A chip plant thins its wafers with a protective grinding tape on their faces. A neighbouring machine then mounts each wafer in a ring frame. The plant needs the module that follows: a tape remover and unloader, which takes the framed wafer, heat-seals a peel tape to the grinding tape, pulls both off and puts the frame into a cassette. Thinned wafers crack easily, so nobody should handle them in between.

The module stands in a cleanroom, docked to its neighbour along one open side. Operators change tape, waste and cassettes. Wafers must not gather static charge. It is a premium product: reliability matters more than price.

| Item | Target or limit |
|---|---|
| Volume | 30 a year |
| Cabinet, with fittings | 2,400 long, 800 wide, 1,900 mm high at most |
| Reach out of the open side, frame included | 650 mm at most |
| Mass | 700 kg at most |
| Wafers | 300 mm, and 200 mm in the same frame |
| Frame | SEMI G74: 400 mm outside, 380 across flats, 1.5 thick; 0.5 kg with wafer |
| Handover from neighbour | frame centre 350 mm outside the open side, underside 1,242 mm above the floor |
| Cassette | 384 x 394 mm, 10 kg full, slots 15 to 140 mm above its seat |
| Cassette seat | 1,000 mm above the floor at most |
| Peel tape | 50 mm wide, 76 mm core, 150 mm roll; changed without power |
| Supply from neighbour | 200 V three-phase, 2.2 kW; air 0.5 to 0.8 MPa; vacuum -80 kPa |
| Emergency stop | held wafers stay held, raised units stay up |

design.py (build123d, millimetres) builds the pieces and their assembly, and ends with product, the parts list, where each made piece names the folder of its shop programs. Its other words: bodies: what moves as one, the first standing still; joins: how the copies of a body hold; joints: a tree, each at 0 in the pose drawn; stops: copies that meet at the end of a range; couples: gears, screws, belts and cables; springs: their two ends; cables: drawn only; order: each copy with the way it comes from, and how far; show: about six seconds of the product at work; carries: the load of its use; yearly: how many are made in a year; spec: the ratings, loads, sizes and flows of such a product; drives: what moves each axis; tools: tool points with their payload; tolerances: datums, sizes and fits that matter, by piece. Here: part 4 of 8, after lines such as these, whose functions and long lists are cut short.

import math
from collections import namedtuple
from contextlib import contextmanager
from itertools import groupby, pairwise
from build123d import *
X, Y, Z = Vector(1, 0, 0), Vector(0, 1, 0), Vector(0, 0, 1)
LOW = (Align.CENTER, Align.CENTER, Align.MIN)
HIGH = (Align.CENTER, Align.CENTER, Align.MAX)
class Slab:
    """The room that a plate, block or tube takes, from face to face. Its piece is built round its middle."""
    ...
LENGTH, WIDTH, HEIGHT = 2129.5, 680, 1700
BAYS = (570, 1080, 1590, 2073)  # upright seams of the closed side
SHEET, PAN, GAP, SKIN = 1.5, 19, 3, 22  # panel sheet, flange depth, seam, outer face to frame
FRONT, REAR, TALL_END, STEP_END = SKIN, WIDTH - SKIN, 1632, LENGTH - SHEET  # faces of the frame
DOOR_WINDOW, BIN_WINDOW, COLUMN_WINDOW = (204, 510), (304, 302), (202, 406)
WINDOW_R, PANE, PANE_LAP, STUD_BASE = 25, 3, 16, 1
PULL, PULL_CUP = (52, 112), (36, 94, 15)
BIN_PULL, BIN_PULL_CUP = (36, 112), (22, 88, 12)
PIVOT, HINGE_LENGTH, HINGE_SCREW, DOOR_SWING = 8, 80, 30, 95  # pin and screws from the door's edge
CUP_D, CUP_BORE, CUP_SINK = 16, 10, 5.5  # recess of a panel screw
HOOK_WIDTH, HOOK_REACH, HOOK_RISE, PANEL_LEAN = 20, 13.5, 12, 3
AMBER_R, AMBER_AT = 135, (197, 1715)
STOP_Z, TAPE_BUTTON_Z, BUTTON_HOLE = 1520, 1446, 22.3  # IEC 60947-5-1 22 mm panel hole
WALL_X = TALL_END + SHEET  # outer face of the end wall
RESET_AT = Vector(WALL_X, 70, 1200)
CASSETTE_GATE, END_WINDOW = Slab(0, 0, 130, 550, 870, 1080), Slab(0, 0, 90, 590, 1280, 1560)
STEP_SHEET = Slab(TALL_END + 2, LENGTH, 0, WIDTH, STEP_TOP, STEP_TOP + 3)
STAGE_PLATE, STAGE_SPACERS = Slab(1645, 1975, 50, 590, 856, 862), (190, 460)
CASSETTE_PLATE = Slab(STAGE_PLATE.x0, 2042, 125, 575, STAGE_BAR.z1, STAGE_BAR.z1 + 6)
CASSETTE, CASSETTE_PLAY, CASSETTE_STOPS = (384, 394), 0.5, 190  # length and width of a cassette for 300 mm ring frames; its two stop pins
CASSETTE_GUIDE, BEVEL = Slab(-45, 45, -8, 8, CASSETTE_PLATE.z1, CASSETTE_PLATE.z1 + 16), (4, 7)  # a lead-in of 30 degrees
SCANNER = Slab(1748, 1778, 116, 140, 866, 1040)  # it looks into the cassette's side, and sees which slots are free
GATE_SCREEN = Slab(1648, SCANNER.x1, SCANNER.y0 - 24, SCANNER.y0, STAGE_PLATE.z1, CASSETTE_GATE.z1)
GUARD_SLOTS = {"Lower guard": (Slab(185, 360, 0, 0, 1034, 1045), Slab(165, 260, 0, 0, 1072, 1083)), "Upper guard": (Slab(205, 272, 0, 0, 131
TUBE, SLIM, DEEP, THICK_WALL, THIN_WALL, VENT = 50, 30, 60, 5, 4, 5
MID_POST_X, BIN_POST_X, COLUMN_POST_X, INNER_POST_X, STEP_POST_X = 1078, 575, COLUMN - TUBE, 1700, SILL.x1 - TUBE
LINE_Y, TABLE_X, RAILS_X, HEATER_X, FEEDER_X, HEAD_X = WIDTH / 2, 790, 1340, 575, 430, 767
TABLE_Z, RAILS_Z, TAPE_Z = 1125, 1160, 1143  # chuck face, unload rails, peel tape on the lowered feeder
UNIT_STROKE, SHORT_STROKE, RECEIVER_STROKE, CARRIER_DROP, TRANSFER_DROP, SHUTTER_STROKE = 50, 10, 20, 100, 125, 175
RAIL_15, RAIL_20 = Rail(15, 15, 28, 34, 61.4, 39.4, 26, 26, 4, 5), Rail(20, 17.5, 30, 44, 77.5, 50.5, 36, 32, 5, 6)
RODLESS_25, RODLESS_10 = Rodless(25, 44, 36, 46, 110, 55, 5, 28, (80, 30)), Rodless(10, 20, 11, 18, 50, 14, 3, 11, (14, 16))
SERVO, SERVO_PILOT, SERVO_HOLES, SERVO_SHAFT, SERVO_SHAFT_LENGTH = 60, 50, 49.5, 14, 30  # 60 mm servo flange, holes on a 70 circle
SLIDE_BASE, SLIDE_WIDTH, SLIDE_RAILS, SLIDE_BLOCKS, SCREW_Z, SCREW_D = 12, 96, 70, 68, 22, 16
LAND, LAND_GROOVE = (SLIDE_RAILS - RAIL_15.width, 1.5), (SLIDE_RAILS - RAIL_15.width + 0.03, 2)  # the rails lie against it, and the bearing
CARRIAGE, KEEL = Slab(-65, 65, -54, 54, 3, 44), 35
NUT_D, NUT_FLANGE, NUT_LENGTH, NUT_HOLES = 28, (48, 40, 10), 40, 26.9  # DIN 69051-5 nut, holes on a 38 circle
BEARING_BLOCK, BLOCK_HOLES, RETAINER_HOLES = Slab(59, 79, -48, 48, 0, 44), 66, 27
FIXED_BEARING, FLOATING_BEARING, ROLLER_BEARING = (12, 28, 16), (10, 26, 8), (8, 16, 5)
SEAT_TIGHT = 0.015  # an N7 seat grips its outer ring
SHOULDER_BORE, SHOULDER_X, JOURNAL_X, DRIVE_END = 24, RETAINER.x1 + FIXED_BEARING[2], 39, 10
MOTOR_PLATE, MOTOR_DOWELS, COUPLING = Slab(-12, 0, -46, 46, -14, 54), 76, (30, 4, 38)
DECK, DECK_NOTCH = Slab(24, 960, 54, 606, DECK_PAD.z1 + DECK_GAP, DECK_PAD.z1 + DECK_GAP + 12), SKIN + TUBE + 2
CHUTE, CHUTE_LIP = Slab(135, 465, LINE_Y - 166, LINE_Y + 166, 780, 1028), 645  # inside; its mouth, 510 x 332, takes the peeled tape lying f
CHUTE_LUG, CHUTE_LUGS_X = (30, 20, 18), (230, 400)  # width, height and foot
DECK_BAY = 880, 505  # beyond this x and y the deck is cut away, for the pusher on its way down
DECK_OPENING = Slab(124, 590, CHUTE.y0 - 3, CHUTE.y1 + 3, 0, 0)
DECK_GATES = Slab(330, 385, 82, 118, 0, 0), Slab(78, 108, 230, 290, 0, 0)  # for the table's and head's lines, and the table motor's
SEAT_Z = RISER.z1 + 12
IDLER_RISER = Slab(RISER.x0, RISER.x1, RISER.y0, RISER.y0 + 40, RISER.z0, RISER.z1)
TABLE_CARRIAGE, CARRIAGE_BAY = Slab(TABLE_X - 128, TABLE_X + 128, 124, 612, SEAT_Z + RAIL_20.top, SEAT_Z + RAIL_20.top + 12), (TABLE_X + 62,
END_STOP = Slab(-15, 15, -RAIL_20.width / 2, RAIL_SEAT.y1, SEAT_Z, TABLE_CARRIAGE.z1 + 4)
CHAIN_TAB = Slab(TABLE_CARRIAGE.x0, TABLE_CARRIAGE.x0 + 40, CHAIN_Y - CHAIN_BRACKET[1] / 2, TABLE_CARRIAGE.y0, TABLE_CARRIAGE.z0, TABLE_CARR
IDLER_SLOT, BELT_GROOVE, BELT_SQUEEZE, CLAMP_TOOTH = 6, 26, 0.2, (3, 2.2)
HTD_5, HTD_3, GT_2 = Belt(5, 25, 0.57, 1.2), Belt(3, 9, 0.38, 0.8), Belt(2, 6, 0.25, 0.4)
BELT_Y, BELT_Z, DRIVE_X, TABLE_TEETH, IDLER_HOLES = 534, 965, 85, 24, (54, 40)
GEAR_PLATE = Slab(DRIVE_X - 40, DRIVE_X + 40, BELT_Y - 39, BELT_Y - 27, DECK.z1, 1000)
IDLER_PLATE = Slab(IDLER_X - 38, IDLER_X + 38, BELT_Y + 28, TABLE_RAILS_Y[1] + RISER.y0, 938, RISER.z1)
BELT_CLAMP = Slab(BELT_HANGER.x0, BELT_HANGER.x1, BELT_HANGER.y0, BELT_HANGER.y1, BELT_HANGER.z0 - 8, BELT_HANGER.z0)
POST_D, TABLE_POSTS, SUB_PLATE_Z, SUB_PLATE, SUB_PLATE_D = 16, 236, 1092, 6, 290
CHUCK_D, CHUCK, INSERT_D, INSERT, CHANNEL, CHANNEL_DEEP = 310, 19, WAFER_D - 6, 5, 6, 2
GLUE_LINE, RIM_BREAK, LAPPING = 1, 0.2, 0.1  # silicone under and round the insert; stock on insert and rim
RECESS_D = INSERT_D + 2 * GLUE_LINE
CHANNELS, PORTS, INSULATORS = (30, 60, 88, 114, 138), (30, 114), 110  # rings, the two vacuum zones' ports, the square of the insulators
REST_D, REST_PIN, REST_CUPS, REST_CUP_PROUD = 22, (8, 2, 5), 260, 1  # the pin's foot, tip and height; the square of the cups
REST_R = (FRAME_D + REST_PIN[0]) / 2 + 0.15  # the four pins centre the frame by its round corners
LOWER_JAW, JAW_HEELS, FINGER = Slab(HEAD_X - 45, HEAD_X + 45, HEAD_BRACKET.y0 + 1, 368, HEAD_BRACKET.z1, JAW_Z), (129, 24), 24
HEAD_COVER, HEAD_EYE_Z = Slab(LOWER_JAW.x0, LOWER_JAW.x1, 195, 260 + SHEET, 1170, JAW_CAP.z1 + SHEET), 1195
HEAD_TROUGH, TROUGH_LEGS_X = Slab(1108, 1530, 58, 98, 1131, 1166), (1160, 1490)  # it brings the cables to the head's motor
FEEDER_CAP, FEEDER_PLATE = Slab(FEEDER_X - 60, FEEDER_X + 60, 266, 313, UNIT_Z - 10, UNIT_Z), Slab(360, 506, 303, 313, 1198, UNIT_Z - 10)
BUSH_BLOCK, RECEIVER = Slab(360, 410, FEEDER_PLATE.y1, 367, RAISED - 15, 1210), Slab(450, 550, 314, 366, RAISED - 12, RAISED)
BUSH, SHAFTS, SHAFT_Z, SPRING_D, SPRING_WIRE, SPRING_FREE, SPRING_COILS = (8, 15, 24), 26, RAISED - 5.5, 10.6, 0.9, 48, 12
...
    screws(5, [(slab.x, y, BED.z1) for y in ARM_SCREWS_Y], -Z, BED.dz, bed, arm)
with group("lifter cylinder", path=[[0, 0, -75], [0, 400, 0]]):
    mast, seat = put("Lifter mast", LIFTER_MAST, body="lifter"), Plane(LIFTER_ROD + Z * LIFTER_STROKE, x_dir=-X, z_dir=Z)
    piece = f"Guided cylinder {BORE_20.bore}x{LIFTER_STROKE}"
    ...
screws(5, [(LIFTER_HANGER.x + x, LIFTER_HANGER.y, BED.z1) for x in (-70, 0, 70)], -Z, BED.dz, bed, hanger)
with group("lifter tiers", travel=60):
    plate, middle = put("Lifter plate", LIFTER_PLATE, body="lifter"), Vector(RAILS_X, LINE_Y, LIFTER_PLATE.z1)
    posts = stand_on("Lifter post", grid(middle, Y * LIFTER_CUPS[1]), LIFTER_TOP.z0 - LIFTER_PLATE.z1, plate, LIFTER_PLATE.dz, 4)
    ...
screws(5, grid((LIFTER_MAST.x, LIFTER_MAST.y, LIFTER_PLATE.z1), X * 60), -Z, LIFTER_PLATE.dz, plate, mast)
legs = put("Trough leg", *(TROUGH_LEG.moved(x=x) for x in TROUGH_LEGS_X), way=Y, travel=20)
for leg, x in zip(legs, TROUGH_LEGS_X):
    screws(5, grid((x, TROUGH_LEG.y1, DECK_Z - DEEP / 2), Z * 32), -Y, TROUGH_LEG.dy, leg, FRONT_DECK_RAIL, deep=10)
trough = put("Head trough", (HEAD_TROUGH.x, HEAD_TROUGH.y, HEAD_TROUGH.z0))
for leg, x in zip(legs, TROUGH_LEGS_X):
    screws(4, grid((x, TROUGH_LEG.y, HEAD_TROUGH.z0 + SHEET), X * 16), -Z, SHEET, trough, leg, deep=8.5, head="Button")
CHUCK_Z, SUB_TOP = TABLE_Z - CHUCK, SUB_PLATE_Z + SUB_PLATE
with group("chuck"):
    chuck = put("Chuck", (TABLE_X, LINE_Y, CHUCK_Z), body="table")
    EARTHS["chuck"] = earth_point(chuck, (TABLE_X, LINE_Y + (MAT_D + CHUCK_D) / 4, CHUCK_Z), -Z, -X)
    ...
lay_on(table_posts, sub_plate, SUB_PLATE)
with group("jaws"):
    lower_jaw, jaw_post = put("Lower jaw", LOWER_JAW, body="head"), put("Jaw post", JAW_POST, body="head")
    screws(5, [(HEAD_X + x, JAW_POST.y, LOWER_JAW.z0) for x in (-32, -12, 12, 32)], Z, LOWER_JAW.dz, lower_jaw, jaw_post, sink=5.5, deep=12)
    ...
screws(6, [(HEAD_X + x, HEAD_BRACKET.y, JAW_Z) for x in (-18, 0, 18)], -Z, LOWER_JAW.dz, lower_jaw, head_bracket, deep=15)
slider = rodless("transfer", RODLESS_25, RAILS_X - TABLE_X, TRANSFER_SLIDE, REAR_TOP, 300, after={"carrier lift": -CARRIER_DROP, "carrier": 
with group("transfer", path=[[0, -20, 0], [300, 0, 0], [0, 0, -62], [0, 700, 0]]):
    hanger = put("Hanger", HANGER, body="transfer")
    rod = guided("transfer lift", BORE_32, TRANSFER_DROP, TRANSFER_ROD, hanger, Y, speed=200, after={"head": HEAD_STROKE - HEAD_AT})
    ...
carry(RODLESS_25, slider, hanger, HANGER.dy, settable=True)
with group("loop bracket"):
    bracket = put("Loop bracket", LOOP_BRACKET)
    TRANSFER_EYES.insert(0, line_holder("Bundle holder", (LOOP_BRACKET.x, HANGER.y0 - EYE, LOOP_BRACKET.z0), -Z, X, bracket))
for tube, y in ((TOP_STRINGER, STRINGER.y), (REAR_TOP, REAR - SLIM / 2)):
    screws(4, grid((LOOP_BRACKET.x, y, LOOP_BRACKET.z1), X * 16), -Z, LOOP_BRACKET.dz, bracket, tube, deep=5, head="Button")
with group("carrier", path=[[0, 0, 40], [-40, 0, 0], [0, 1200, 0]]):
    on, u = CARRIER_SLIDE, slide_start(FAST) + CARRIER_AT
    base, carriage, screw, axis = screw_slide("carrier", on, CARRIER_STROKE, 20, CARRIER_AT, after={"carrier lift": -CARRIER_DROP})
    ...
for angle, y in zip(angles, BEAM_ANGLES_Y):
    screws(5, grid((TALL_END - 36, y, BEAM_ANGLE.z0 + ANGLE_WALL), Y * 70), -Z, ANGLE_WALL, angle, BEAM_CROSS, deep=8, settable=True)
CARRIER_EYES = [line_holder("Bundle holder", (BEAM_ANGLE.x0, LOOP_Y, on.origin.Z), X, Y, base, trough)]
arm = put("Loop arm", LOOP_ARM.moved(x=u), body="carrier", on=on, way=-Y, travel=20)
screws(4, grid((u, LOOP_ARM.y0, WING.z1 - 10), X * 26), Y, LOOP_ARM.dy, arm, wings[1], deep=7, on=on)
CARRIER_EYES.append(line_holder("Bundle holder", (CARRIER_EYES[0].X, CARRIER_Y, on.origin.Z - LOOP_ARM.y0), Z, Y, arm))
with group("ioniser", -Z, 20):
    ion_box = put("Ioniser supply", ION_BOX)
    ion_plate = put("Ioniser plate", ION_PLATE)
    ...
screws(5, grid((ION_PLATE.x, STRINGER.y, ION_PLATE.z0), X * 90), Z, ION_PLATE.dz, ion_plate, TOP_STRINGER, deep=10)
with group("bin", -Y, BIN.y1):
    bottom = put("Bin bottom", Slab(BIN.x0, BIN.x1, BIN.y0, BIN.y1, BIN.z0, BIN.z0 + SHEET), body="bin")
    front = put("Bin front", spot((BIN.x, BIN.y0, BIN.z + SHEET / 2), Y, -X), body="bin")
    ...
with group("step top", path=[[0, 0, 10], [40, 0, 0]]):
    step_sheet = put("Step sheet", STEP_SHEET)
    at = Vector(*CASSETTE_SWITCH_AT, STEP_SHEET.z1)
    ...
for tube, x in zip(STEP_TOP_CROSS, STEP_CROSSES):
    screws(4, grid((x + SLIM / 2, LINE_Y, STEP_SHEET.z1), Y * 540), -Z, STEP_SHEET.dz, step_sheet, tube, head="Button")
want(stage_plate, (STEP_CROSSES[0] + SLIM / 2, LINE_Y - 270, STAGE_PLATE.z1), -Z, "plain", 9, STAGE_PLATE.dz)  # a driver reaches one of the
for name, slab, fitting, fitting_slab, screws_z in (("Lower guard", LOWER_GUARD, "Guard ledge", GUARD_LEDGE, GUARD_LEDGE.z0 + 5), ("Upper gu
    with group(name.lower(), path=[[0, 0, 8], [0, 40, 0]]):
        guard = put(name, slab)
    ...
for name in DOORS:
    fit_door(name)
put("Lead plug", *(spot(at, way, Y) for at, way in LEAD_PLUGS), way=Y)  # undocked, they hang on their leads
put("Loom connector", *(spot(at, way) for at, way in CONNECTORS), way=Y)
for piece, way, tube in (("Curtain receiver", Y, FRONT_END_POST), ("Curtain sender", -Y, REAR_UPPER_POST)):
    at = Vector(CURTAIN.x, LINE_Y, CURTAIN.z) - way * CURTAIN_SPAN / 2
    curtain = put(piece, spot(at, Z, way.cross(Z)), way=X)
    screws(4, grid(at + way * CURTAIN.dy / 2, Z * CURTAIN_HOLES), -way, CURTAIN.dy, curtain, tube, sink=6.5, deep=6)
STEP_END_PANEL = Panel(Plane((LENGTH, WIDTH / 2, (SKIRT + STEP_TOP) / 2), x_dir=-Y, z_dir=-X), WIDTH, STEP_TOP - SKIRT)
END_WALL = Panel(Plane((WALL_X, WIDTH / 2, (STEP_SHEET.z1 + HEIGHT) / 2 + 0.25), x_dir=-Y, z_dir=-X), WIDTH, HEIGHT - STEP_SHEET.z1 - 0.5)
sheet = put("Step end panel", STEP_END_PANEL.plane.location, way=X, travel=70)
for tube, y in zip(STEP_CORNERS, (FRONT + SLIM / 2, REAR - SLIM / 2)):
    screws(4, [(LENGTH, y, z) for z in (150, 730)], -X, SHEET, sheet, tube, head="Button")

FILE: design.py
with group("end wall", path=[[0, 0, 45], [60, 0, 0]]):
    wall = put("End wall", END_WALL.plane.location)
    END_PANE = Slab(WALL_X, WALL_X + PANE, END_WINDOW.y0 - PANE_LAP, END_WINDOW.y1 + PANE_LAP, END_WINDOW.z0 - PANE_LAP, END_WINDOW.z1 + PANE_LAP)
    nuts = clinch_nuts(3, grid((END_PANE.x0, END_PANE.y, END_PANE.z), Y * (END_PANE.dy - PANE_LAP), Z * (END_PANE.dz - PANE_LAP)), -X, SHEET, wall)
    screw_to_nuts(3, nuts, -X, PANE, put("End pane", END_PANE, way=X), SHEET)
    want(wall, RESET_AT, -X, "plain", BUTTON_HOLE, SHEET)
    put("Reset button", spot(RESET_AT, X), way=X, travel=60)
    put("Button nut", spot(RESET_AT - X * SHEET, -X), way=-X, travel=60)
    # The lift shears past the gate, so a shutter closes the gate while it moves. The shutter opens, with the lift held, only for the pusher,
    # and closes with about 45 N: 39 N from its cylinder and 6 N of weight. The curtain's beams lie just behind it, and see a frame or a hand that is left in the gate
    for way in (Y, -Y):
        at = Vector(WALL_X, LINE_Y, SHUTTER_GUIDE.z) - way * SHUTTER_SCREWS[0] / 2
        holders = clinch_nuts(4, [at + Z * SHUTTER_SCREWS[1] * k for k in (-1, 0, 1)], -X, SHEET, wall)
        guide = put("Shutter guide", spot(Vector(SHUTTER_GUIDE.x, LINE_Y, SHUTTER_GUIDE.z) - way * (LINE_Y - SHUTTER_GUIDE.y), X.cross(way), X), way=X)
        for holder, point in holders:
            screws(4, [point + X * SHUTTER_GUIDE.dx], -X, SHUTTER_GUIDE.dx, guide, holder, sink=4.5, deep=7)
    bar = put("Shutter bar", SHUTTER_BAR, way=X)
    screws(4, grid((TALL_END, SHUTTER_ROD_Y, SHUTTER_BAR.z), Z * 160), X, SHEET, wall, bar, deep=6.5, head="Button")
    slider = rodless("shutter", RODLESS_10, SHUTTER_STROKE, spot((SHUTTER_BAR.x1, SHUTTER_ROD_Y, SHUTTER_ARM.z + SHUTTER_STROKE / 2), X, Z), bar, 300)
    mount("Shutter switch", spot((SHUTTER_BAR.x1, SHUTTER_SWITCH_Y, SHUTTER_ARM.z), X, Z), bar)  # it sees the arm when the shutter is shut
    want(wall, (WALL_X, SHUTTER_ROD_Y, WALL_GROMMET_Z), -X, "plain", WALL_GROMMET[0], SHEET)
    put("Wall grommet", spot((WALL_X, SHUTTER_ROD_Y, WALL_GROMMET_Z), X), way=X, travel=10)
    with group("shutter", -Z, SHUTTER.dz):
        shutter, arm = put("Shutter", SHUTTER, body="shutter"), put("Shutter arm", SHUTTER_ARM, body="shutter", way=X)
        screws(3, grid((SHUTTER.x0, SHUTTER_ARM.y0 + SHUTTER_FOOT / 2, SHUTTER_ARM.z), Z * 14), X, SHUTTER.dx, shutter, arm, deep=5, head="Button")
    carry(RODLESS_10, slider, arm, SHUTTER_FLANGE, deep=5)
for tube, y in ((FRONT_END_POST, FRONT + SLIM / 2), (REAR_UPPER_POST, REAR - SLIM / 2)):
    screws(4, [(WALL_X, y, z) for z in (900, 1240, 1590)], -X, SHEET, wall, tube, head="Button")
for way in (Y, -Y):  # two guides put the cassette on the pusher's line
    at = Vector(CASSETTE_PLATE.x0 + 50, LINE_Y, CASSETTE_GUIDE.z) - way * ((CASSETTE[1] + CASSETTE_GUIDE.dy) / 2 + CASSETTE_PLAY)
    guide = put("Cassette guide", spot(at, Z, way.cross(Z)))
    screws(4, grid(at - way * BEVEL[0] / 2 + Z * CASSETTE_GUIDE.dz / 2, X * 64), -Z, CASSETTE_GUIDE.dz, guide, cassette_plate, sink=5, deep=5)
with group("gate screen"):
    screen = put("Gate screen", spot((GATE_SCREEN.x, GATE_SCREEN.y1, GATE_SCREEN.z), -Y, X))
    screws(4, grid((SCANNER.x, SCANNER.y0 - SHEET, SCANNER.z + 15), Z * 110), Y, SHEET, screen, put("Slot scanner", SCANNER, way=Y), head="Button")
screws(4, grid((GATE_SCREEN.x, GATE_SCREEN.y0 + 9, GATE_SCREEN.z0 + SHEET), X * 90), -Z, SHEET, screen, stage_plate, deep=6.5, head="Button")
for copy, slab in ((stage_plate, STAGE_PLATE), (step_sheet, STEP_SHEET)):  # for the scanner's lead
    want(copy, (SCANNER.x, SCANNER.y, slab.z1), -Z, "plain", 10, slab.dz)
for number, (name, panel, hooks, fixings) in enumerate(HUNG):
    inward = panel.plane.z_dir
    lean = {"at": list(panel.plane.from_local_coords((0, -panel.height / 2, SKIN - HOOK_REACH + 2 * SHEET))), "axis": list(inward.cross(Z)), "angle": PANEL_LEAN}
    with group(f"{name.lower()} {number}", -inward, **({"turn": lean, "path": [[0, 0, HOOK_RISE + 2], list(-inward * 40)]} if hooks else {})):
        sheet, cups = put(name, panel.plane.location), []
        for point, _ in fixings:  # projection-welded cups sink the screws' heads
            want(sheet, point, inward, "plain", CUP_BORE, SHEET)
            cups.append(put("Screw cup", spot(Vector(point) + inward * SHEET, inward), way=inward))
            join("weld", cups[-1], sheet)
    for cup, (point, tube) in zip(cups, fixings):
        screws(4, [Vector(point) + inward * CUP_SINK], inward, SKIN - CUP_SINK, [], tube, deep=9)


# ============================================================ pieces

PIECES = {}
ALU, ALU_SHEET, STEEL, STEEL_SHEET, STAINLESS = "aluminium 6061-T6", "aluminium 5052-H32", "mild steel S235", "steel DC01", "stainless steel 304"
BLACK, IVORY, ANODISED, CHROMATE, BRIGHT = "#17181c paint", "#d2d4cf paint", "#17181c anodised", "#b7a64e zinc", "aluminium"
Drilled = namedtuple("Drilled", "at way kind d depth through")


def made(name, material, finish):
    PIECES[name] = {"folder": name.lower().replace(" ", "_"), "material": material, "finish": finish}


def bought(name, sold_as, material, finish, grams, **more):
    PIECES[name] = {"bought": sold_as, "material": material, "finish": finish, "grams": grams, **more}


def thread(name, male, d, start, end, pitch=None):
    entry = {"male": male, "d": d, "pitch": pitch or PITCH[d], "from": list(start), "to": list(end)}
    if entry not in PIECES[name].setdefault("threads", []):
        PIECES[name]["threads"].append(entry)


def round_bar(d, z0, z1, at=(0, 0), mode=Mode.ADD):
    with Locations((*at, z0)):
        Cylinder(d / 2, z1 - z0, align=LOW, mode=mode)


def brick(x0, x1, y0, y1, z0, z1, mode=Mode.ADD):
    with Locations((x0, y0, z0)):
        Box(x1 - x0, y1 - y0, z1 - z0, align=Align.MIN, mode=mode)


def patch(x0, x1, y0, y1, mode=Mode.ADD):
    with Locations((x0, y0)):
        Rectangle(x1 - x0, y1 - y0, align=Align.MIN, mode=mode)


def turned(*corners):
    """Revolves an outline of (diameter, z) corners about z."""
    with BuildSketch(Plane.XZ) as outline:
        with BuildLine():
            Polyline(*((d / 2, z) for d, z in dict.fromkeys(corners)), close=True)
        make_face()
    revolve(outline.sketch, Axis.Z)


def lead_in(d, mouth, size=LEAD_IN):
    """A chamfer at the mouth of a bore that runs along the place's z."""
    with Locations(mouth):
        Cone(d / 2 + size, d / 2, size, align=LOW, mode=Mode.SUBTRACT)


def screw_holes(part, name):
    """Cuts the holes that the fitting plan asks of a piece. A tapped hole runs 2 pitches past its screw, or right through."""
    shape, cuts, HOLES[name] = part.part, {}, []
    for at, way, kind, d, length in WANTED.get(name, []):
        at, way = Vector(at), Vector(way)
        hits = sorted({round((p - at).dot(way), 3) for p, _ in shape.find_intersection_points(Axis(at, way))})
        hits = [h for h in hits if h > -0.01]
        if len(hits) < 2 or hits[0] > length - 0.01:
            continue
        start = at + way * hits[0]
        if kind == "tap":
            pitch, wall = PITCH[d], hits[1] - hits[0]
            depth = length - hits[0] + 2 * pitch
            through = wall < depth + 2 * pitch + 0.3 * d + 1
            depth = wall if through else depth
            if not through:
                cuts.setdefault((d - pitch, depth + 2 * pitch), []).append(spot(start, way))
            if "bought" in PIECES[name]:
                thread(name, False, d, start, start + way * depth)
        else:
            through = any(abs(h - length) < 0.01 for h in hits) or hits[-1] < length
            depth = min(length, hits[-1]) - hits[0]
        cuts.setdefault((d, round(depth, 3)), []).append(spot(start, way))
        HOLES[name].append(Drilled(start, way, kind, d, depth, through))
    for (d, depth), places in cuts.items():
        with Locations(*places):
            Cylinder(d / 2, depth, align=LOW, mode=Mode.SUBTRACT)
    for hole in HOLES[name]:
        if hole.kind == "ream":
            lead_in(hole.d, spot(hole.at, hole.way), 0.3)


def cut_window(room, slab, axis=Z, radius=8):
    """A round-cornered opening through a plate, in the cabinet's coordinates."""
    middle = room.middle - slab.middle
    plane = Plane(middle - axis * middle.dot(axis), x_dir=X, z_dir=axis)
    with BuildSketch(plane) as opening:
        RectangleRounded(room.dx, room.dy if axis == Z else room.dz, radius)
    extrude(opening.sketch, max(slab.size), both=True, mode=Mode.SUBTRACT)


def cut_corner(corner, slab):
    """Cuts a plate away beyond a corner's x and y."""
    cut_window(Slab(corner[0], slab.x1 + 20, corner[1], slab.y1 + 20, 0, 0), slab)


def plain_plate(name):
    """A plate or block of its slab's size, with its screw holes."""
    with BuildPart() as part:
        Box(*SLABS[name].size)
        screw_holes(part, name)
    return part.part


def tube_section(name):
    """The axis that a frame tube runs along, its two sides in turn, its length and its wall."""
    size = SLABS[name].size
    k = size.index(max(size))
    sides = size[(k + 1) % 3], size[(k + 2) % 3]
    return k, *sides, size[k], THICK_WALL if min(sides) == TUBE or name == "Rear top rail" else THIN_WALL  # that rail carries the transfer


def frame_tube(name):
    """A sawn length of rectangular tube, with a vent for welding."""
    k, wide, high, length, wall = tube_section(name)
    along, across, up = ((X, Y, Z)[(k + n) % 3] for n in range(3))
    face, depth = (up, high) if k == 0 else (across, wide) if k == 1 else (up, high)
    vent = (tuple(along * (length / 2 - 70) - face * depth / 2), tuple(face), "plain", VENT, wall)
    if vent not in WANTED.setdefault(name, []):
        WANTED[name].append(vent)
    with BuildPart() as part:
        with BuildSketch(Plane((0, 0, 0), x_dir=across, z_dir=along)):
            RectangleRounded(wide, high, wall + 1)
            RectangleRounded(wide - 2 * wall, high - 2 * wall, 1, mode=Mode.SUBTRACT)
        extrude(amount=length / 2, both=True)
        screw_holes(part, name)
    return part.part


def flange(at, out, length, height, t, wider=0, down=False):
    """A square bend of inner radius t that starts at `at` on the sheet's underside, and its leg."""
    up = -Z if down else Z
    plane = Plane(Vector(at) + Z * t * down, x_dir=out, z_dir=out.cross(up))
    with BuildSketch(plane) as bend:
        with Locations((0, 2 * t)):
            Circle(2 * t)
            Circle(t, mode=Mode.SUBTRACT)
        Rectangle(2 * t, 2 * t, align=Align.MIN, mode=Mode.INTERSECT)
    extrude(bend.sketch, length / 2, both=True)
    with BuildSketch(plane) as leg:
        with Locations((t, 2 * t)):
            Rectangle(t, height - 2 * t, align=Align.MIN)
    extrude(leg.sketch, length / 2 + wider, both=True)


def folded(width, height, t=SHEET, left=0, right=0, bottom=0, top=0, closed=False):
    """A sheet on z = 0 with flanges of these heights toward +z (toward -z if negative); closed: they meet at the corners."""
    x0, x1, y0, y1 = -width / 2 + 2 * t * bool(left), width / 2 - 2 * t * bool(right), -height / 2 + 2 * t * bool(bottom), height / 2 - 2 * t * bool(top)
    brick(x0, x1, y0, y1, 0, t)
    for rise, at, out, length, wider in ((left, (x0, (y0 + y1) / 2), -X, y1 - y0, 2 * t), (right, (x1, (y0 + y1) / 2), X, y1 - y0, 2 * t),
                                         (bottom, ((x0 + x1) / 2, y0), -Y, x1 - x0, 0), (top, ((x0 + x1) / 2, y1), Y, x1 - x0, 0)):
        if rise:
            flange((*at, 0), out, length, abs(rise), t, wider * closed, rise < 0)


def opening(at, size, radius, t=SHEET):
    with BuildSketch() as hole:
        with Locations(at):
            RectangleRounded(*size, radius)
    extrude(hole.sketch, t, mode=Mode.SUBTRACT)

# ---- Frame
for name in dict.fromkeys(map(piece_of, WELDED)):
    made(name, STEEL, BLACK)


def make_base_rail():
    return frame_tube("Base rail")


def make_cross_tube():
    return frame_tube("Cross tube")


def make_front_sill():
    return frame_tube("Front sill")


def make_rear_sill():
    return frame_tube("Rear sill")


def make_front_corner_post():
    return frame_tube("Front corner post")


def make_rear_corner_post():
    return frame_tube("Rear corner post")


def make_deck_post():
    return frame_tube("Deck post")


def make_column_post():
    return frame_tube("Column post")


def make_front_end_post():
    return frame_tube("Front end post")


def make_rear_end_post():
    return frame_tube("Rear end post")


def make_front_lift_rail():
    return frame_tube("Front lift rail")


def make_rear_lift_rail():
    return frame_tube("Rear lift rail")


def make_lift_cross_tube():
    return frame_tube("Lift cross tube")


def make_front_deck_rail():
    return frame_tube("Front deck rail")


def make_rear_deck_rail():
    return frame_tube("Rear deck rail")


def make_end_cross_tube():
    return frame_tube("End cross tube")


def make_deck_cross_tube():
    return frame_tube("Deck cross tube")


def make_step_post():
    return frame_tube("Step post")


def make_step_rail():
    return frame_tube("Step rail")


def make_step_cross_tube():
    return frame_tube("Step cross tube")


def make_step_corner_post():
    return frame_tube("Step corner post")


def make_front_step_rail():
    return frame_tube("Front step rail")


def make_rear_step_rail():
    return frame_tube("Rear step rail")


def make_step_top_cross_tube():
    return frame_tube("Step top cross tube")


def make_hinge_post():
    return frame_tube("Hinge post")


def make_catch_post():
    return frame_tube("Catch post")


def make_rear_upper_post():
    return frame_tube("Rear upper post")


def make_beam_cross_tube():
    return frame_tube("Beam cross tube")


def make_front_top_rail():
    return frame_tube("Front top rail")


def make_rear_top_rail():
    return frame_tube("Rear top rail")


def make_end_top_cross_tube():
    return frame_tube("End top cross tube")


def make_top_cross_tube():
    return frame_tube("Top cross tube")


def make_stringer():
    return frame_tube("Stringer")


made("Deck pad", STEEL, BLACK)


def make_deck_pad():
    return plain_plate("Deck pad")


made("Panel hook", STEEL_SHEET, BLACK)


def make_panel_hook():
    with BuildPart() as part:
        folded(HOOK_WIDTH, HOOK_REACH, bottom=HOOK_RISE, top=HOOK_RISE)
    return part.part


def floor_plate(name):
    """A floor, notched round the posts that stand on the sills."""
    slab = SLABS[name]
    with BuildPart() as part:
        Box(*slab.size)
        for room in WELDED.values():
            if min(slab.shared(room)) > 0.01:
                with Locations(room.middle - slab.middle):
                    Box(room.dx + 14, room.dy + 14, room.dz + 14, mode=Mode.SUBTRACT)
        screw_holes(part, name)
    return part.part


made("Bin floor", STEEL, BLACK)
made("Supply floor", STEEL, BLACK)


def make_bin_floor():
    return floor_plate("Bin floor")


def make_supply_floor():
    return floor_plate("Supply floor")


# ---- Panels and doors. They are too large for the tumbler, so their cut edges are brushed by hand before coating
for name in (*PANELS, *DOORS, "Step end panel", "End wall", "Step sheet"):
    made(name, STEEL_SHEET, IVORY)


def hung_panel(name):
    """A pan; those on the sides have two slots below, for their hooks."""
    panel = PANELS[name]
    with BuildPart() as part:
        folded(panel.width, panel.height, SHEET, PAN, PAN, PAN, PAN, closed=True)
        if "roof" not in name:
            with Locations((0, -panel.height / 2, SKIN - HOOK_REACH + 2 * SHEET / 3 + 0.5)), GridLocations(panel.width / 2, 1, 2, 1):
                Box(HOOK_WIDTH + 2, 3 * SHEET, 3 * SHEET, mode=Mode.SUBTRACT)
        screw_holes(part, name)
    return part.part


def door_leaf(name):
    """A pan with its window, the pull's cut-out and a notch at each hinge."""
    door = DOORS[name]
    with BuildPart() as part:
        folded(door.panel.width, door.panel.height, SHEET, PAN, PAN, PAN, PAN, closed=True)
        opening(on_panel(door.panel, *door.window_at), door.window, WINDOW_R)
        opening(on_panel(door.panel, *door.pull_at), (PULL_CUP[0] + 0.4, PULL_CUP[1] + 0.4), 3)
        with Locations(*((door.side * door.panel.width / 2, z - door.panel.plane.origin.Z, PIVOT + 2) for z in door.hinges)):
            Box(3 * SHEET, HINGE_LENGTH + 4, PAN, align=LOW, mode=Mode.SUBTRACT)
        screw_holes(part, name)
    return part.part


def make_lower_panel():
    return hung_panel("Lower panel")


def make_step_panel():
    return hung_panel("Step panel")


def make_column_panel():
    return hung_panel("Column panel")


def make_lower_end_panel():
    return hung_panel("Lower end panel")


def make_upper_end_panel():
    return hung_panel("Upper end panel")


def make_upper_panel():
    return hung_panel("Upper panel")


def make_long_roof():
    return hung_panel("Long roof")


def make_short_roof():
    return hung_panel("Short roof")


def make_bin_door():
    return door_leaf("Bin door")


def make_left_door():
    return door_leaf("Left door")


def make_right_door():
    return door_leaf("Right door")


def make_column_door():
    return door_leaf("Column door")


def make_step_end_panel():
    with BuildPart() as part:
        folded(STEP_END_PANEL.width, STEP_END_PANEL.height, left=PAN, right=LENGTH - BAYS[3] - HALF)
        screw_holes(part, "Step end panel")
    return part.part


def make_end_wall():
    with BuildPart() as part:
        folded(END_WALL.width, END_WALL.height, left=PAN, right=WALL_X - BAYS[2] - HALF)
        for room in (CASSETTE_GATE, END_WINDOW):
            opening((WIDTH / 2 - room.y, room.z - END_WALL.plane.origin.Z), (room.dy, room.dz), 5)
        screw_holes(part, "End wall")
    return part.part


made("Screw cup", STEEL, IVORY)


def make_screw_cup():
    long, seat = SKIN - SHEET, CUP_SINK - SHEET
    with BuildPart() as part:
        turned((CUP_BORE, 0), (CUP_D, 0), (CUP_D, long - 0.5), (CUP_D - 1, long), (CLEARANCE[4], long), (CLEARANCE[4], seat), (CUP_BORE, seat))
    return part.part


def window_pane(name, size):
    with BuildPart() as part:
        with BuildSketch():
            RectangleRounded(size[0] + 2 * PANE_LAP, size[1] + PANE_LAP, 5)
        extrude(amount=PANE)
        screw_holes(part, name)
    return part.part


for name in ("Door window", "Bin window", "Column window"):
    made(name, "acrylic", "clear")


def make_door_window():
    return window_pane("Door window", DOOR_WINDOW)


def make_bin_window():
    return window_pane("Bin window", BIN_WINDOW)


def make_column_window():
    return window_pane("Column window", COLUMN_WINDOW)


made("Amber plate", "acrylic", "#d9861c plastic")


def make_amber_plate():
    with BuildPart() as part:
        with BuildSketch():
            Circle(AMBER_R)
            with Locations((0, HEIGHT - AMBER_AT[1] - 2 * SHEET)):
                Rectangle(2 * AMBER_R, AMBER_R * 2, align=(Align.CENTER, Align.MIN), mode=Mode.SUBTRACT)
        extrude(amount=1)
    return part.part


# ---- Bin and plated boxes
for name in ("Bin front", "Bin back", "Bin patch"):
    made(name, ALU_SHEET, "#6b717c paint")


def make_bin_front():
    with BuildPart() as part:
        folded(BIN.dx, BIN.dz - SHEET, left=BIN.dy - SHEET)
        opening((0, BIN_PULL_Z - BIN.z - SHEET / 2), (BIN_PULL_CUP[1] + 0.4, BIN_PULL_CUP[0] + 0.4), 3)
    return part.part


def make_bin_back():
    with BuildPart() as part:
        folded(BIN.dx, BIN.dz - SHEET, left=BIN.dy - SHEET)
    return part.part


def make_bin_patch():
    with BuildPart() as part:
        Box(*BIN_PATCH.size)
        with Locations(spot(X * PATCH_HOLE[0], Y)):
            Hole(PATCH_HOLE[1] / 2)
    return part.part


def make_bin_guide():  # its front end flares, to catch the bin
    x, y = BIN_GUIDE.dx / 2, BIN_GUIDE.dy / 2
    with BuildPart() as part:
        with BuildSketch():
            Polygon((-x, -y), (x - BIN_FLARE[0], -y), (x, BIN_FLARE[1] - y), (x, y), (-x, y), align=None)
        extrude(amount=BIN_GUIDE.dz / 2, both=True)
        screw_holes(part, "Bin guide")
    return part.part


made("Partition", STEEL_SHEET, CHROMATE)


def make_partition():
    with BuildPart() as part:
        folded(PARTITION.dy, PARTITION.dz, left=PARTITION.dx, right=COLUMN_POST_X + 10 - PARTITION.x0)
        screw_holes(part, "Partition")
    return part.part


def box_wall(name, box, gate_z, louvres=()):
    """Half of a box: one long side with its foot and lip, and one end, with a gate for the cables."""
    t, (long, wide, high) = BOX_SHEET, LOUVRE
    with BuildPart() as part:
        brick(-box.dx / 2 + 2 * t, box.dx / 2, -box.dz / 2 + 2 * t, box.dz / 2 - 2 * t, 0, t)
        flange((-box.dx / 2 + 2 * t, 0, 0), -X, box.dz - 4 * t, box.dy - t - 0.5, t)
        flange((t - 1, box.dz / 2 - 2 * t, 0), Y, box.dx - 4 * t, BOX_LIP, t)
        flange((t - 1, -box.dz / 2 + 2 * t, 0), -Y, box.dx - 4 * t, BOX_LIP + t, t, down=True)
        with Locations((-box.dx / 2, gate_z - box.z, box.dy / 2)):
            Box(4 * t, BOX_GATE[1], BOX_GATE[0], mode=Mode.SUBTRACT)
        screw_holes(part, name)
        for z, mode in ((0, Mode.ADD), (t, Mode.SUBTRACT)) if louvres else ():
            with Locations(*(spot((x, y, z - high / 2), Y, X) for x, y in louvres)):
                Wedge(long, high, wide, high, 0, long - high, 0, mode=mode)
    return part.part


made("Supply box wall", STEEL_SHEET, "#9c7f62 zinc")
made("Driver box wall", STEEL_SHEET, CHROMATE)
made("Driver box lid", STEEL_SHEET, CHROMATE)
LOUVRES_AT = [(place.position.X, place.position.Y + 12) for place in GridLocations(LOUVRE_COLUMNS, LOUVRE_PITCH, *LOUVRE_GRID).local_locations]


def make_supply_box_wall():
    return box_wall("Supply box wall", SUPPLY_BOX, GATES_Z["Supply box"], LOUVRES_AT)


def make_driver_box_wall():
    return box_wall("Driver box wall", DRIVER_BOX, GATES_Z["Driver box"])


def make_driver_box_lid():  # vents
    with BuildPart() as part:
        Box(*SLABS["Driver box lid"].size)
        with BuildSketch(), GridLocations(LOUVRE_PITCH, 1, 11, 1):
            SlotOverall(120, 8, rotation=90)
        extrude(amount=BOX_SHEET, both=True, mode=Mode.SUBTRACT)
        screw_holes(part, "Driver box lid")
    return part.part


# ---- Posts and spacers


def spacer(name, d, length):
    """A turned post with broken edges."""
    with BuildPart() as part:
        turned((0, 0), (d - 1, 0), (d, 0.5), (d, length - 0.5), (d - 1, length), (0, length))
        screw_holes(part, name)
    return part.part


for name in ("Table post", "Rail post", "Lifter post", "Shelf post", "Cheek post", "Lever post", "Plate spacer"):
    made(name, ALU, BRIGHT)
made("Insulating spacer", "phenolic laminate", "#6b4423 plastic")


def make_table_post():
    return spacer("Table post", POST_D, SUB_PLATE_Z - TABLE_CARRIAGE.z1)


def make_rail_post():
    return spacer("Rail post", 12, POST_HEIGHT)


def make_lifter_post():
    return spacer("Lifter post", 10, LIFTER_TOP.z0 - LIFTER_PLATE.z1)


def make_shelf_post():
    return spacer("Shelf post", *SHELF_POST)


def make_cheek_post():
    return spacer("Cheek post", 12, ROLLER_CHEEK.y0 - FEEDER_PLATE.y1)


def make_lever_post():
    return spacer("Lever post", 12, LEVER_Y + LEVER - FEEDER_PLATE.y1)

def make_frame_rest():  # the frame lies on its shoulder, and the cone leads it in from 3 mm off
    top, (foot, tip, high) = TABLE_Z - SUB_TOP, REST_PIN
    with BuildPart() as part:
        turned((0, 0), (REST_D - 1, 0), (REST_D, 0.5), (REST_D, top - 0.5), (REST_D - 1, top), (foot, top), (tip, top + high), (0, top + high))
        screw_holes(part, "Frame rest")
    return part.part


def make_plate_spacer():
    return spacer("Plate spacer", POST_D, STAGE_PLATE.z0 - STEP_SHEET.z1)


def make_insulating_spacer():
    return spacer("Insulating spacer", POST_D, CHUCK_Z - SUB_TOP)


# ---- Screw slides
made("Carriage", ALU, ANODISED)


def make_carriage():
    slab, under = CARRIAGE, RAIL_15.top - CARRIAGE.z
    with BuildPart() as part:
        brick(slab.x0, slab.x1, slab.y0, slab.y1, under, slab.dz / 2)
        brick(slab.x0, slab.x1, -KEEL / 2, KEEL / 2, -slab.dz / 2, under)
        with Locations(spot((slab.x0, 0, SCREW_Z - slab.z), X)):
            round_bar(NUT_D + 0.05, 0, NUT_LENGTH, mode=Mode.SUBTRACT)
            round_bar(SCREW_D + 2, 0, slab.dx, mode=Mode.SUBTRACT)
            lead_in(NUT_D + 0.05, Location())
        screw_holes(part, "Carriage")
    return part.part


def bored_plate(name, bore, at, axis, seat=None, fit=True, grooved=False):
    """A block with a bore right through it, and a wider seat (diameter, depth) in the face that `axis` enters."""
    slab = SLABS[name]
    thick = abs(Vector(slab.size).dot(axis))
    with BuildPart() as part:
        Box(*slab.size)
        with Locations(spot(Vector(at) - axis * thick / 2, axis)):
            round_bar(bore, 0, thick, mode=Mode.SUBTRACT)
            if seat:
                round_bar(seat[0], 0, seat[1], mode=Mode.SUBTRACT)
            if fit:
                lead_in(seat[0] if seat else bore, Location())
        if grooved:
            with Locations(-Z * slab.dz / 2):
                Box(slab.dx, *LAND_GROOVE, align=LOW, mode=Mode.SUBTRACT)
        screw_holes(part, name)
    return part.part


for name in ("Bearing block", "End block", "Bearing retainer", "Motor plate", "Gear plate"):
    made(name, ALU, ANODISED)
FIXED_SEAT = FIXED_BEARING[1], SHOULDER_X - BEARING_BLOCK.x0


def make_bearing_block():
    return bored_plate("Bearing block", SHOULDER_BORE, Z * (SCREW_Z - BEARING_BLOCK.z), X, FIXED_SEAT, grooved=True)


def make_end_block():
    return bored_plate("End block", FLOATING_BEARING[1], Z * (SCREW_Z - BEARING_BLOCK.z), -X, grooved=True)


def make_bearing_retainer():
    return bored_plate("Bearing retainer", SHOULDER_BORE, (0, 0, 0), X, fit=False)


def make_motor_plate():
    return bored_plate("Motor plate", SERVO_PILOT + 0.05, Z * (SCREW_Z - MOTOR_PLATE.z), X)


def make_gear_plate():
    return bored_plate("Gear plate", SERVO_PILOT + 0.05, Z * (BELT_Z - GEAR_PLATE.z), Y)


def slide_base(name):
    """Faced on both sides. The seats of its two rails are milled beside the land, in one set-up."""
    slab = SLABS[name]
    with BuildPart() as part:
        with Locations(-Z * slab.dz / 2):
            Box(slab.dx, slab.dy, SLIDE_BASE, align=LOW)
        Box(slab.dx, LAND[0], slab.dz)
        screw_holes(part, name)
    return part.part


def make_head_base():
    return slide_base("Head base")


def make_lift_base():
    return slide_base("Lift base")


def make_carrier_base():
    return slide_base("Carrier base")


# ---- Table
made("Deck plate", ALU, ANODISED)


def make_deck_plate():
    with BuildPart() as part:
        Box(*DECK.size)
        brick(-DECK.dx / 2, DECK_NOTCH - DECK.x, -DECK.dy / 2, DECK_NOTCH - DECK.y, -DECK.dz, DECK.dz, Mode.SUBTRACT)
        cut_corner(DECK_BAY, DECK)
        for room in (DECK_OPENING, *DECK_GATES):
            cut_window(room, DECK)
        screw_holes(part, "Deck plate")
    return part.part


for name in ("Chute wall", "Chute end", "Chute ramp", "Chute lug"):
    made(name, STAINLESS, "stainless steel")


def make_chute_wall():
    x, z = CHUTE.dx / 2 + 2 * SHEET, CHUTE.dz / 2
    with BuildPart() as part:
        with BuildSketch(Plane.XZ):
            Polygon((-x, -z), (x, -z), (x + RAMP_RUN.X, z), (-x, z), align=None)
        extrude(amount=SHEET / 2, both=True)
    return part.part


def make_chute_end():
    return plain_plate("Chute end")


def make_chute_ramp():
    with BuildPart() as part:
        Box(round(RAMP_RUN.length), CHUTE.dy, SHEET, align=LOW)
    return part.part


def make_chute_lug():
    with BuildPart() as part:
        folded(*CHUTE_LUG[:2], bottom=CHUTE_LUG[2])
        screw_holes(part, "Chute lug")
    return part.part


def rail_seat(name):
    slab = SLABS[name]
    with BuildPart() as part:
        Box(*slab.size)
        with Locations((0, (slab.dy - RAIL_20.width) / 2, SEAT_Z - slab.z0)):
            Box(*slab.size, mode=Mode.SUBTRACT)
        screw_holes(part, name)
    return part.part


def make_rail_seat():
    return rail_seat("Rail seat")


def make_rear_rail_seat():
    return rail_seat("Rear rail seat")


made("End stop", ALU, ANODISED)


def make_end_stop():
    with BuildPart() as part:
        Box(*END_STOP.size)
        screw_holes(part, "End stop")
    return part.part


made("Idler riser", ALU, ANODISED)


def make_idler_riser():
    with BuildPart() as part:
        Box(*IDLER_RISER.size)
        with BuildSketch(Plane.XZ):  # slots, to tension the belt
            with Locations((0, IDLER_PLATE.z - IDLER_RISER.z)), GridLocations(*IDLER_HOLES, 2, 2):
                SlotCenterToCenter(IDLER_SLOT, 6)
        extrude(amount=IDLER_RISER.dy, both=True, mode=Mode.SUBTRACT)
        screw_holes(part, "Idler riser")
    return part.part


made("Table carriage", ALU, ANODISED)


def make_table_carriage():
    with BuildPart() as part:
        Box(*TABLE_CARRIAGE.size)
        with Locations(CHAIN_TAB.middle - TABLE_CARRIAGE.middle):
            Box(*CHAIN_TAB.size)
        cut_window(Slab(TABLE_X - 76, TABLE_X + 76, 220, 460, 0, 0), TABLE_CARRIAGE, radius=15)
        cut_corner(CARRIAGE_BAY, TABLE_CARRIAGE)
        screw_holes(part, "Table carriage")
    return part.part


made("Belt clamp", ALU, BRIGHT)
BELT_GRIP = HTD_5.back + HTD_5.land - BELT_SQUEEZE
CLAMP_TEETH = [(k * HTD_5.pitch, 0) for k in range(-3, 4)]


def make_belt_clamp():  # it squeezes the belt's back, and takes seven of its HTD 5M teeth
    with BuildPart() as part:
        Box(*BELT_CLAMP.size)
        with Locations((0, 0, BELT_CLAMP.dz / 2)):
            Box(BELT_CLAMP.dx, BELT_GROOVE, BELT_GRIP, align=HIGH, mode=Mode.SUBTRACT)
        with BuildSketch(Plane.XY.offset(BELT_CLAMP.dz / 2)), Locations(*CLAMP_TEETH):
            SlotCenterToCenter(BELT_GROOVE, CLAMP_TOOTH[0], rotation=90)
        extrude(amount=-BELT_GRIP - CLAMP_TOOTH[1], mode=Mode.SUBTRACT)
        screw_holes(part, "Belt clamp")
    return part.part


made("Sub plate", ALU, BRIGHT)


def make_sub_plate():
    with BuildPart() as part:
        with BuildSketch():
            Circle(SUB_PLATE_D / 2)
            for angle in (45, -45):
                SlotCenterToCenter(2 * REST_R, 26, rotation=angle)
            with Locations(*((0, r) for r in PORTS), (0, -PORTS[0])):
                Circle(12, mode=Mode.SUBTRACT)
        extrude(amount=SUB_PLATE)
        screw_holes(part, "Sub plate")
    return part.part


made("Chuck", ALU, "#dccdb2 anodised")


def make_chuck():
    """Under the porous insert lie two vacuum zones: for 200 mm wafers, and the ring that 300 mm wafers add."""
    floor = CHUCK - INSERT - GLUE_LINE
    with BuildPart() as part:
        round_bar(CHUCK_D, 0, CHUCK)
        round_bar(RECESS_D, floor, CHUCK, mode=Mode.SUBTRACT)
        lead_in(RECESS_D, spot(Z * CHUCK, -Z), RIM_BREAK)
        with BuildSketch(Plane.XY.offset(floor)):
            for r in CHANNELS[::-1]:
                Circle(r + CHANNEL / 2)
                Circle(r - CHANNEL / 2, mode=Mode.SUBTRACT)
            for inner, outer in (CHANNELS[:3:2], CHANNELS[3:]):
                with Locations(((inner + outer) / 2, 0)):
                    Rectangle(outer - inner, CHANNEL)
        extrude(amount=-CHANNEL_DEEP, mode=Mode.SUBTRACT)
        screw_holes(part, "Chuck")
    return part.part


# ---- Head, feeder, heater and cutter


def jaw(name, heel):
    """A broad heel and a finger that reaches across the tape."""
    slab = SLABS[name]
    with BuildPart() as part:
        with BuildSketch(Plane.XY.offset(-slab.dz / 2)) as outline:
            Rectangle(FINGER, slab.dy)
            with Locations((0, (heel - slab.dy) / 2)):
                Rectangle(slab.dx, heel)
            fillet(outline.vertices().filter_by(lambda v: abs(v.X) < FINGER and v.Y > heel - slab.dy / 2 - 1), 4)
        extrude(amount=slab.dz)
        screw_holes(part, name)
    return part.part


for name in ("Lower jaw", "Upper jaw", "Far tape guide", "Near tape guide", "Presser", "Receiving plate"):
    made(name, STAINLESS, "stainless steel")


def make_lower_jaw():
    return jaw("Lower jaw", JAW_HEELS[0])


def make_upper_jaw():
    return jaw("Upper jaw", JAW_HEELS[1])


for name in ("Feeder plate", "Roller cheek"):
    made(name, ALU, ANODISED)
TENSION_SEAT, CHEEK_SEAT = (Vector(TENSION_AT[0] - slab.x, 0, TENSION_AT[1] - slab.z) for slab in (FEEDER_PLATE, ROLLER_CHEEK))
ROLLER_SEAT = ROLLER_BEARING[1] - SEAT_TIGHT, ROLLER_BEARING[2]


def make_feeder_plate():
    return bored_plate("Feeder plate", ROLLER_BORE, TENSION_SEAT, -Y, ROLLER_SEAT)


def make_roller_cheek():
    with BuildPart() as part:
        add(bored_plate("Roller cheek", ROLLER_BORE, CHEEK_SEAT, Y, ROLLER_SEAT))
        fillet(part.edges().filter_by(Axis.Y).group_by(Axis.Z)[-1].sort_by(Axis.X)[-1], CHEEK_R)
    return part.part


made("Pinch lever", ALU, ANODISED)

def make_pinch_lever():  # it bends round the sleeve, from its tail and its pivot to the two rollers and the knob
    tail, pivot, upper, side, grip = (Vector(at) - Vector(LEVER_PIVOT) for at in (LEVER_TAIL, LEVER_PIVOT, *PINCH_AT, LEVER_GRIP))
    with BuildPart() as part:
        with BuildSketch(Plane.XZ):
            Circle(LEVER_BOSS / 2)
            for start, end in ((tail, pivot), (pivot, side), (side, grip), (upper, Vector(side.X, upper.Y))):
                SlotArc(Edge.make_line(start, end), LEVER_WIDTH)
        extrude(amount=-LEVER)
        screw_holes(part, "Pinch lever")
    return part.part


made("Lever hub", "brass C360", "brass")
HUB_SHOULDER = LEVER_Y - FEEDER_PLATE.y1


def make_lever_hub():
    (d, long), seat, bore = LEVER_HUB, HUB_SEAT + HUB_TIGHT, LEVER_AXLE[0]
    with BuildPart() as part:
        turned((bore + 0.6, 0), (d - 1, 0), (d, 0.5), (d, HUB_SHOULDER), (seat, HUB_SHOULDER), (seat, long - 0.5), (seat - 1, long),
               (bore + 0.6, long), (bore, long - 0.3), (bore, 0.3))
    return part.part


made("Head cover", STEEL_SHEET, BLACK)


def make_head_cover():
    with BuildPart() as part:
        folded(HEAD_COVER.dx, HEAD_COVER.dz, left=HEAD_COVER.dy, right=HEAD_COVER.dy, top=HEAD_COVER.dy)
        screw_holes(part, "Head cover")
    return part.part


made("Head trough", STEEL_SHEET, BLACK)


def make_head_trough():
    with BuildPart() as part:
        folded(HEAD_TROUGH.dx, HEAD_TROUGH.dy, bottom=HEAD_TROUGH.dz, top=HEAD_TROUGH.dz)
        screw_holes(part, "Head trough")
    return part.part


for name in GUARD_SLOTS:
    made(name, STEEL_SHEET, BLACK)


def guard_sheet(name):
    """Its slots are too narrow for a hand."""
    with BuildPart() as part:
        Box(*SLABS[name].size)
        for room in GUARD_SLOTS[name]:
            cut_window(room, SLABS[name], Y, 3)
        screw_holes(part, name)
    return part.part


def make_lower_guard():
    return guard_sheet("Lower guard")


def make_upper_guard():
    return guard_sheet("Upper guard")


def tape_guide(name):
    """Its lower edge is rounded, to lay the tape on the wafer."""
    with BuildPart() as part:
        Box(*FAR_GUIDE.size)
        fillet(part.edges().filter_by(Axis.Y).group_by(Axis.Z)[0], GUIDE_R)
        screw_holes(part, name)
    return part.part


def make_far_tape_guide():
    return tape_guide("Far tape guide")


def make_near_tape_guide():
    return tape_guide("Near tape guide")


made("Heater block", "brass C360", "nickel")


def make_heater_block():
    slab = HEATER_BLOCK
    with BuildPart() as part:
        brick(-slab.dx / 2, slab.dx / 2, -slab.dy / 2, slab.dy / 2, TIP[1] - slab.dz / 2, slab.dz / 2)
        Box(TIP[0], TIP[2], slab.dz)
        screw_holes(part, "Heater block")
    return part.part


def make_heat_shield():  # two short cheeks reach down beside the block, and carry its pin
    slab = HEAT_SHIELD
    with BuildPart() as part:
        brick(-slab.dx / 2, slab.dx / 2, -slab.dy / 2, slab.dy / 2, FORK_DEEP - slab.dz / 2, slab.dz / 2)
        with Locations((0, 0, -slab.dz / 2)):
            Box(slab.dx, FORK_LENGTH, FORK_DEEP, align=LOW)
            Box(FORK, FORK_LENGTH, FORK_DEEP, align=LOW, mode=Mode.SUBTRACT)
        screw_holes(part, "Heat shield")
    return part.part


def make_presser():
    slab = PRESSER
    with BuildPart() as part:
        Box(*slab.size)
        with Locations((-PRESSER_LEG, 0, PRESSER_SOLE)):
            Box(*slab.size, mode=Mode.SUBTRACT)
        with BuildSketch():
            with Locations((BLADE_X + BLADE[0] / 2 - slab.x, 0)):
                SlotOverall(PRESSER_SLOT, BLADE_SLOT, rotation=90)
        extrude(amount=-slab.dz, mode=Mode.SUBTRACT)
        screw_holes(part, "Presser")
    return part.part


made("Blade holder", ALU, BRIGHT)


def make_blade_holder():
    with BuildPart() as part:
        Box(*BLADE_HOLDER.size)
        with Locations((HOLDER_LEG, 0, HOLDER_FOOT)):
            Box(*BLADE_HOLDER.size, mode=Mode.SUBTRACT)
        screw_holes(part, "Blade holder")
    return part.part


def make_receiving_plate():
    with BuildPart() as part:
        Box(*RECEIVER.size)
        fillet(part.edges().filter_by(Axis.Y).group_by(Axis.Z)[-1].sort_by(Axis.X)[-1], GUIDE_R)  # the tape bends down over this edge
        with Locations((BLADE_X + BLADE[0] / 2 - RECEIVER.x, 0, RECEIVER.dz / 2)):
            Box(BLADE_SLOT, RECEIVER.dy, BLADE_GROOVE, align=HIGH, mode=Mode.SUBTRACT)
        screw_holes(part, "Receiving plate")
    return part.part


for name in ("Receiver spring", "Brake spring", "Nip spring"):
    made(name, "stainless spring steel 301", "stainless steel")


def make_receiver_spring():
    return ring(SPRING_D - 2 * SPRING_WIRE, SPRING_D, 0, RECEIVER.x0 - BUSH_BLOCK.x1)


def make_brake_spring():
    return ring(BRAKE_SPRING_D - 2 * BRAKE_WIRE, BRAKE_SPRING_D, 0, BRAKE_FITTED)


def make_nip_spring():
    return ring(NIP_SPRING_D - 2 * NIP_WIRE, NIP_SPRING_D, 0, NIP_FITTED)


made("Brake washer", STAINLESS, "stainless steel")
made("Brake felt", "felt", "#d8d2c0 felt")


def make_brake_washer():  # it slides on the spindle's neck, and the pin keeps it from turning
    with BuildPart() as part:
        round_bar(BRAKE_WASHER[0], 0, BRAKE_WASHER[1])
        Hole(NECK_D / 2 + 0.25)
        screw_holes(part, "Brake washer")
    return part.part


def make_brake_felt():  # it clears the circlip
    return ring(FELT_BORE, BRAKE_FELT[0], 0, BRAKE_FELT[1])


made("Roller", ALU, BRIGHT)


def make_roller():
    seat, deep, long = ROLLER_BEARING[1] - SEAT_TIGHT, ROLLER_BEARING[2], ROLLER_LENGTH
    with BuildPart() as part:
        turned((seat + 0.6, 0), (ROLLER_D - 0.6, 0), (ROLLER_D, 0.3), (ROLLER_D, long - 0.3), (ROLLER_D - 0.6, long), (seat + 0.6, long), (seat, long - 0.3),
               (seat, long - deep), (ROLLER_BORE, long - deep), (ROLLER_BORE, deep), (seat, deep), (seat, 0.3))
    return part.part


for name in ("Roller shaft", "Tension roller", "Reel spindle", "Cup stem", "Long stem", "Rest stem", "Frame rest"):
    made(name, "stainless steel 303", "stainless steel")
JOURNAL, ROLLER_END = ROLLER_BEARING[0] - 0.02, ROLLER_GAP + ROLLER_LENGTH


def make_roller_shaft():  # groove for a DIN 6799 6 clip
    with BuildPart() as part:
        turned((0, 0), (10.5, 0), (10.5, ROLLER_GAP), (JOURNAL, ROLLER_GAP), (JOURNAL, ROLLER_END), (6, ROLLER_END), (6, ROLLER_END + 0.8),
               (JOURNAL, ROLLER_END + 0.8), (JOURNAL, ROLLER_END + 2.5), (JOURNAL - 1, ROLLER_END + 3), (0, ROLLER_END + 3))
        screw_holes(part, "Roller shaft")
    return part.part


TENSION_TAIL, TENSION_SHOULDER, TENSION_NOSE = FEEDER_PLATE.dy + 16, ROLLER_CHEEK.y0 - FEEDER_PLATE.y1 - 0.1, 6  # 0.1 of end play


def make_tension_roller():
    tail, nose = -TENSION_TAIL, TENSION_SHOULDER + TENSION_NOSE
    with BuildPart() as part:
        turned((0, tail), (JOURNAL - 1, tail), (JOURNAL, tail + 0.5), (JOURNAL, 0), (10.5, 0), (10.5, ROLLER_GAP), (CORE_D, ROLLER_GAP), (CORE_D, ROLLER_END),
               (10.5, ROLLER_END), (10.5, TENSION_SHOULDER), (JOURNAL, TENSION_SHOULDER), (JOURNAL, nose - 0.5), (JOURNAL - 1, nose), (0, nose))
    return part.part


made("Roller sleeve", "silicone", "#b5452c rubber")


def make_roller_sleeve():
    with BuildPart() as part:
        round_bar(TENSION_D, 0, ROLLER_LENGTH)
        round_bar(CORE_D + 0.1, 0, ROLLER_LENGTH, mode=Mode.SUBTRACT)
    return part.part
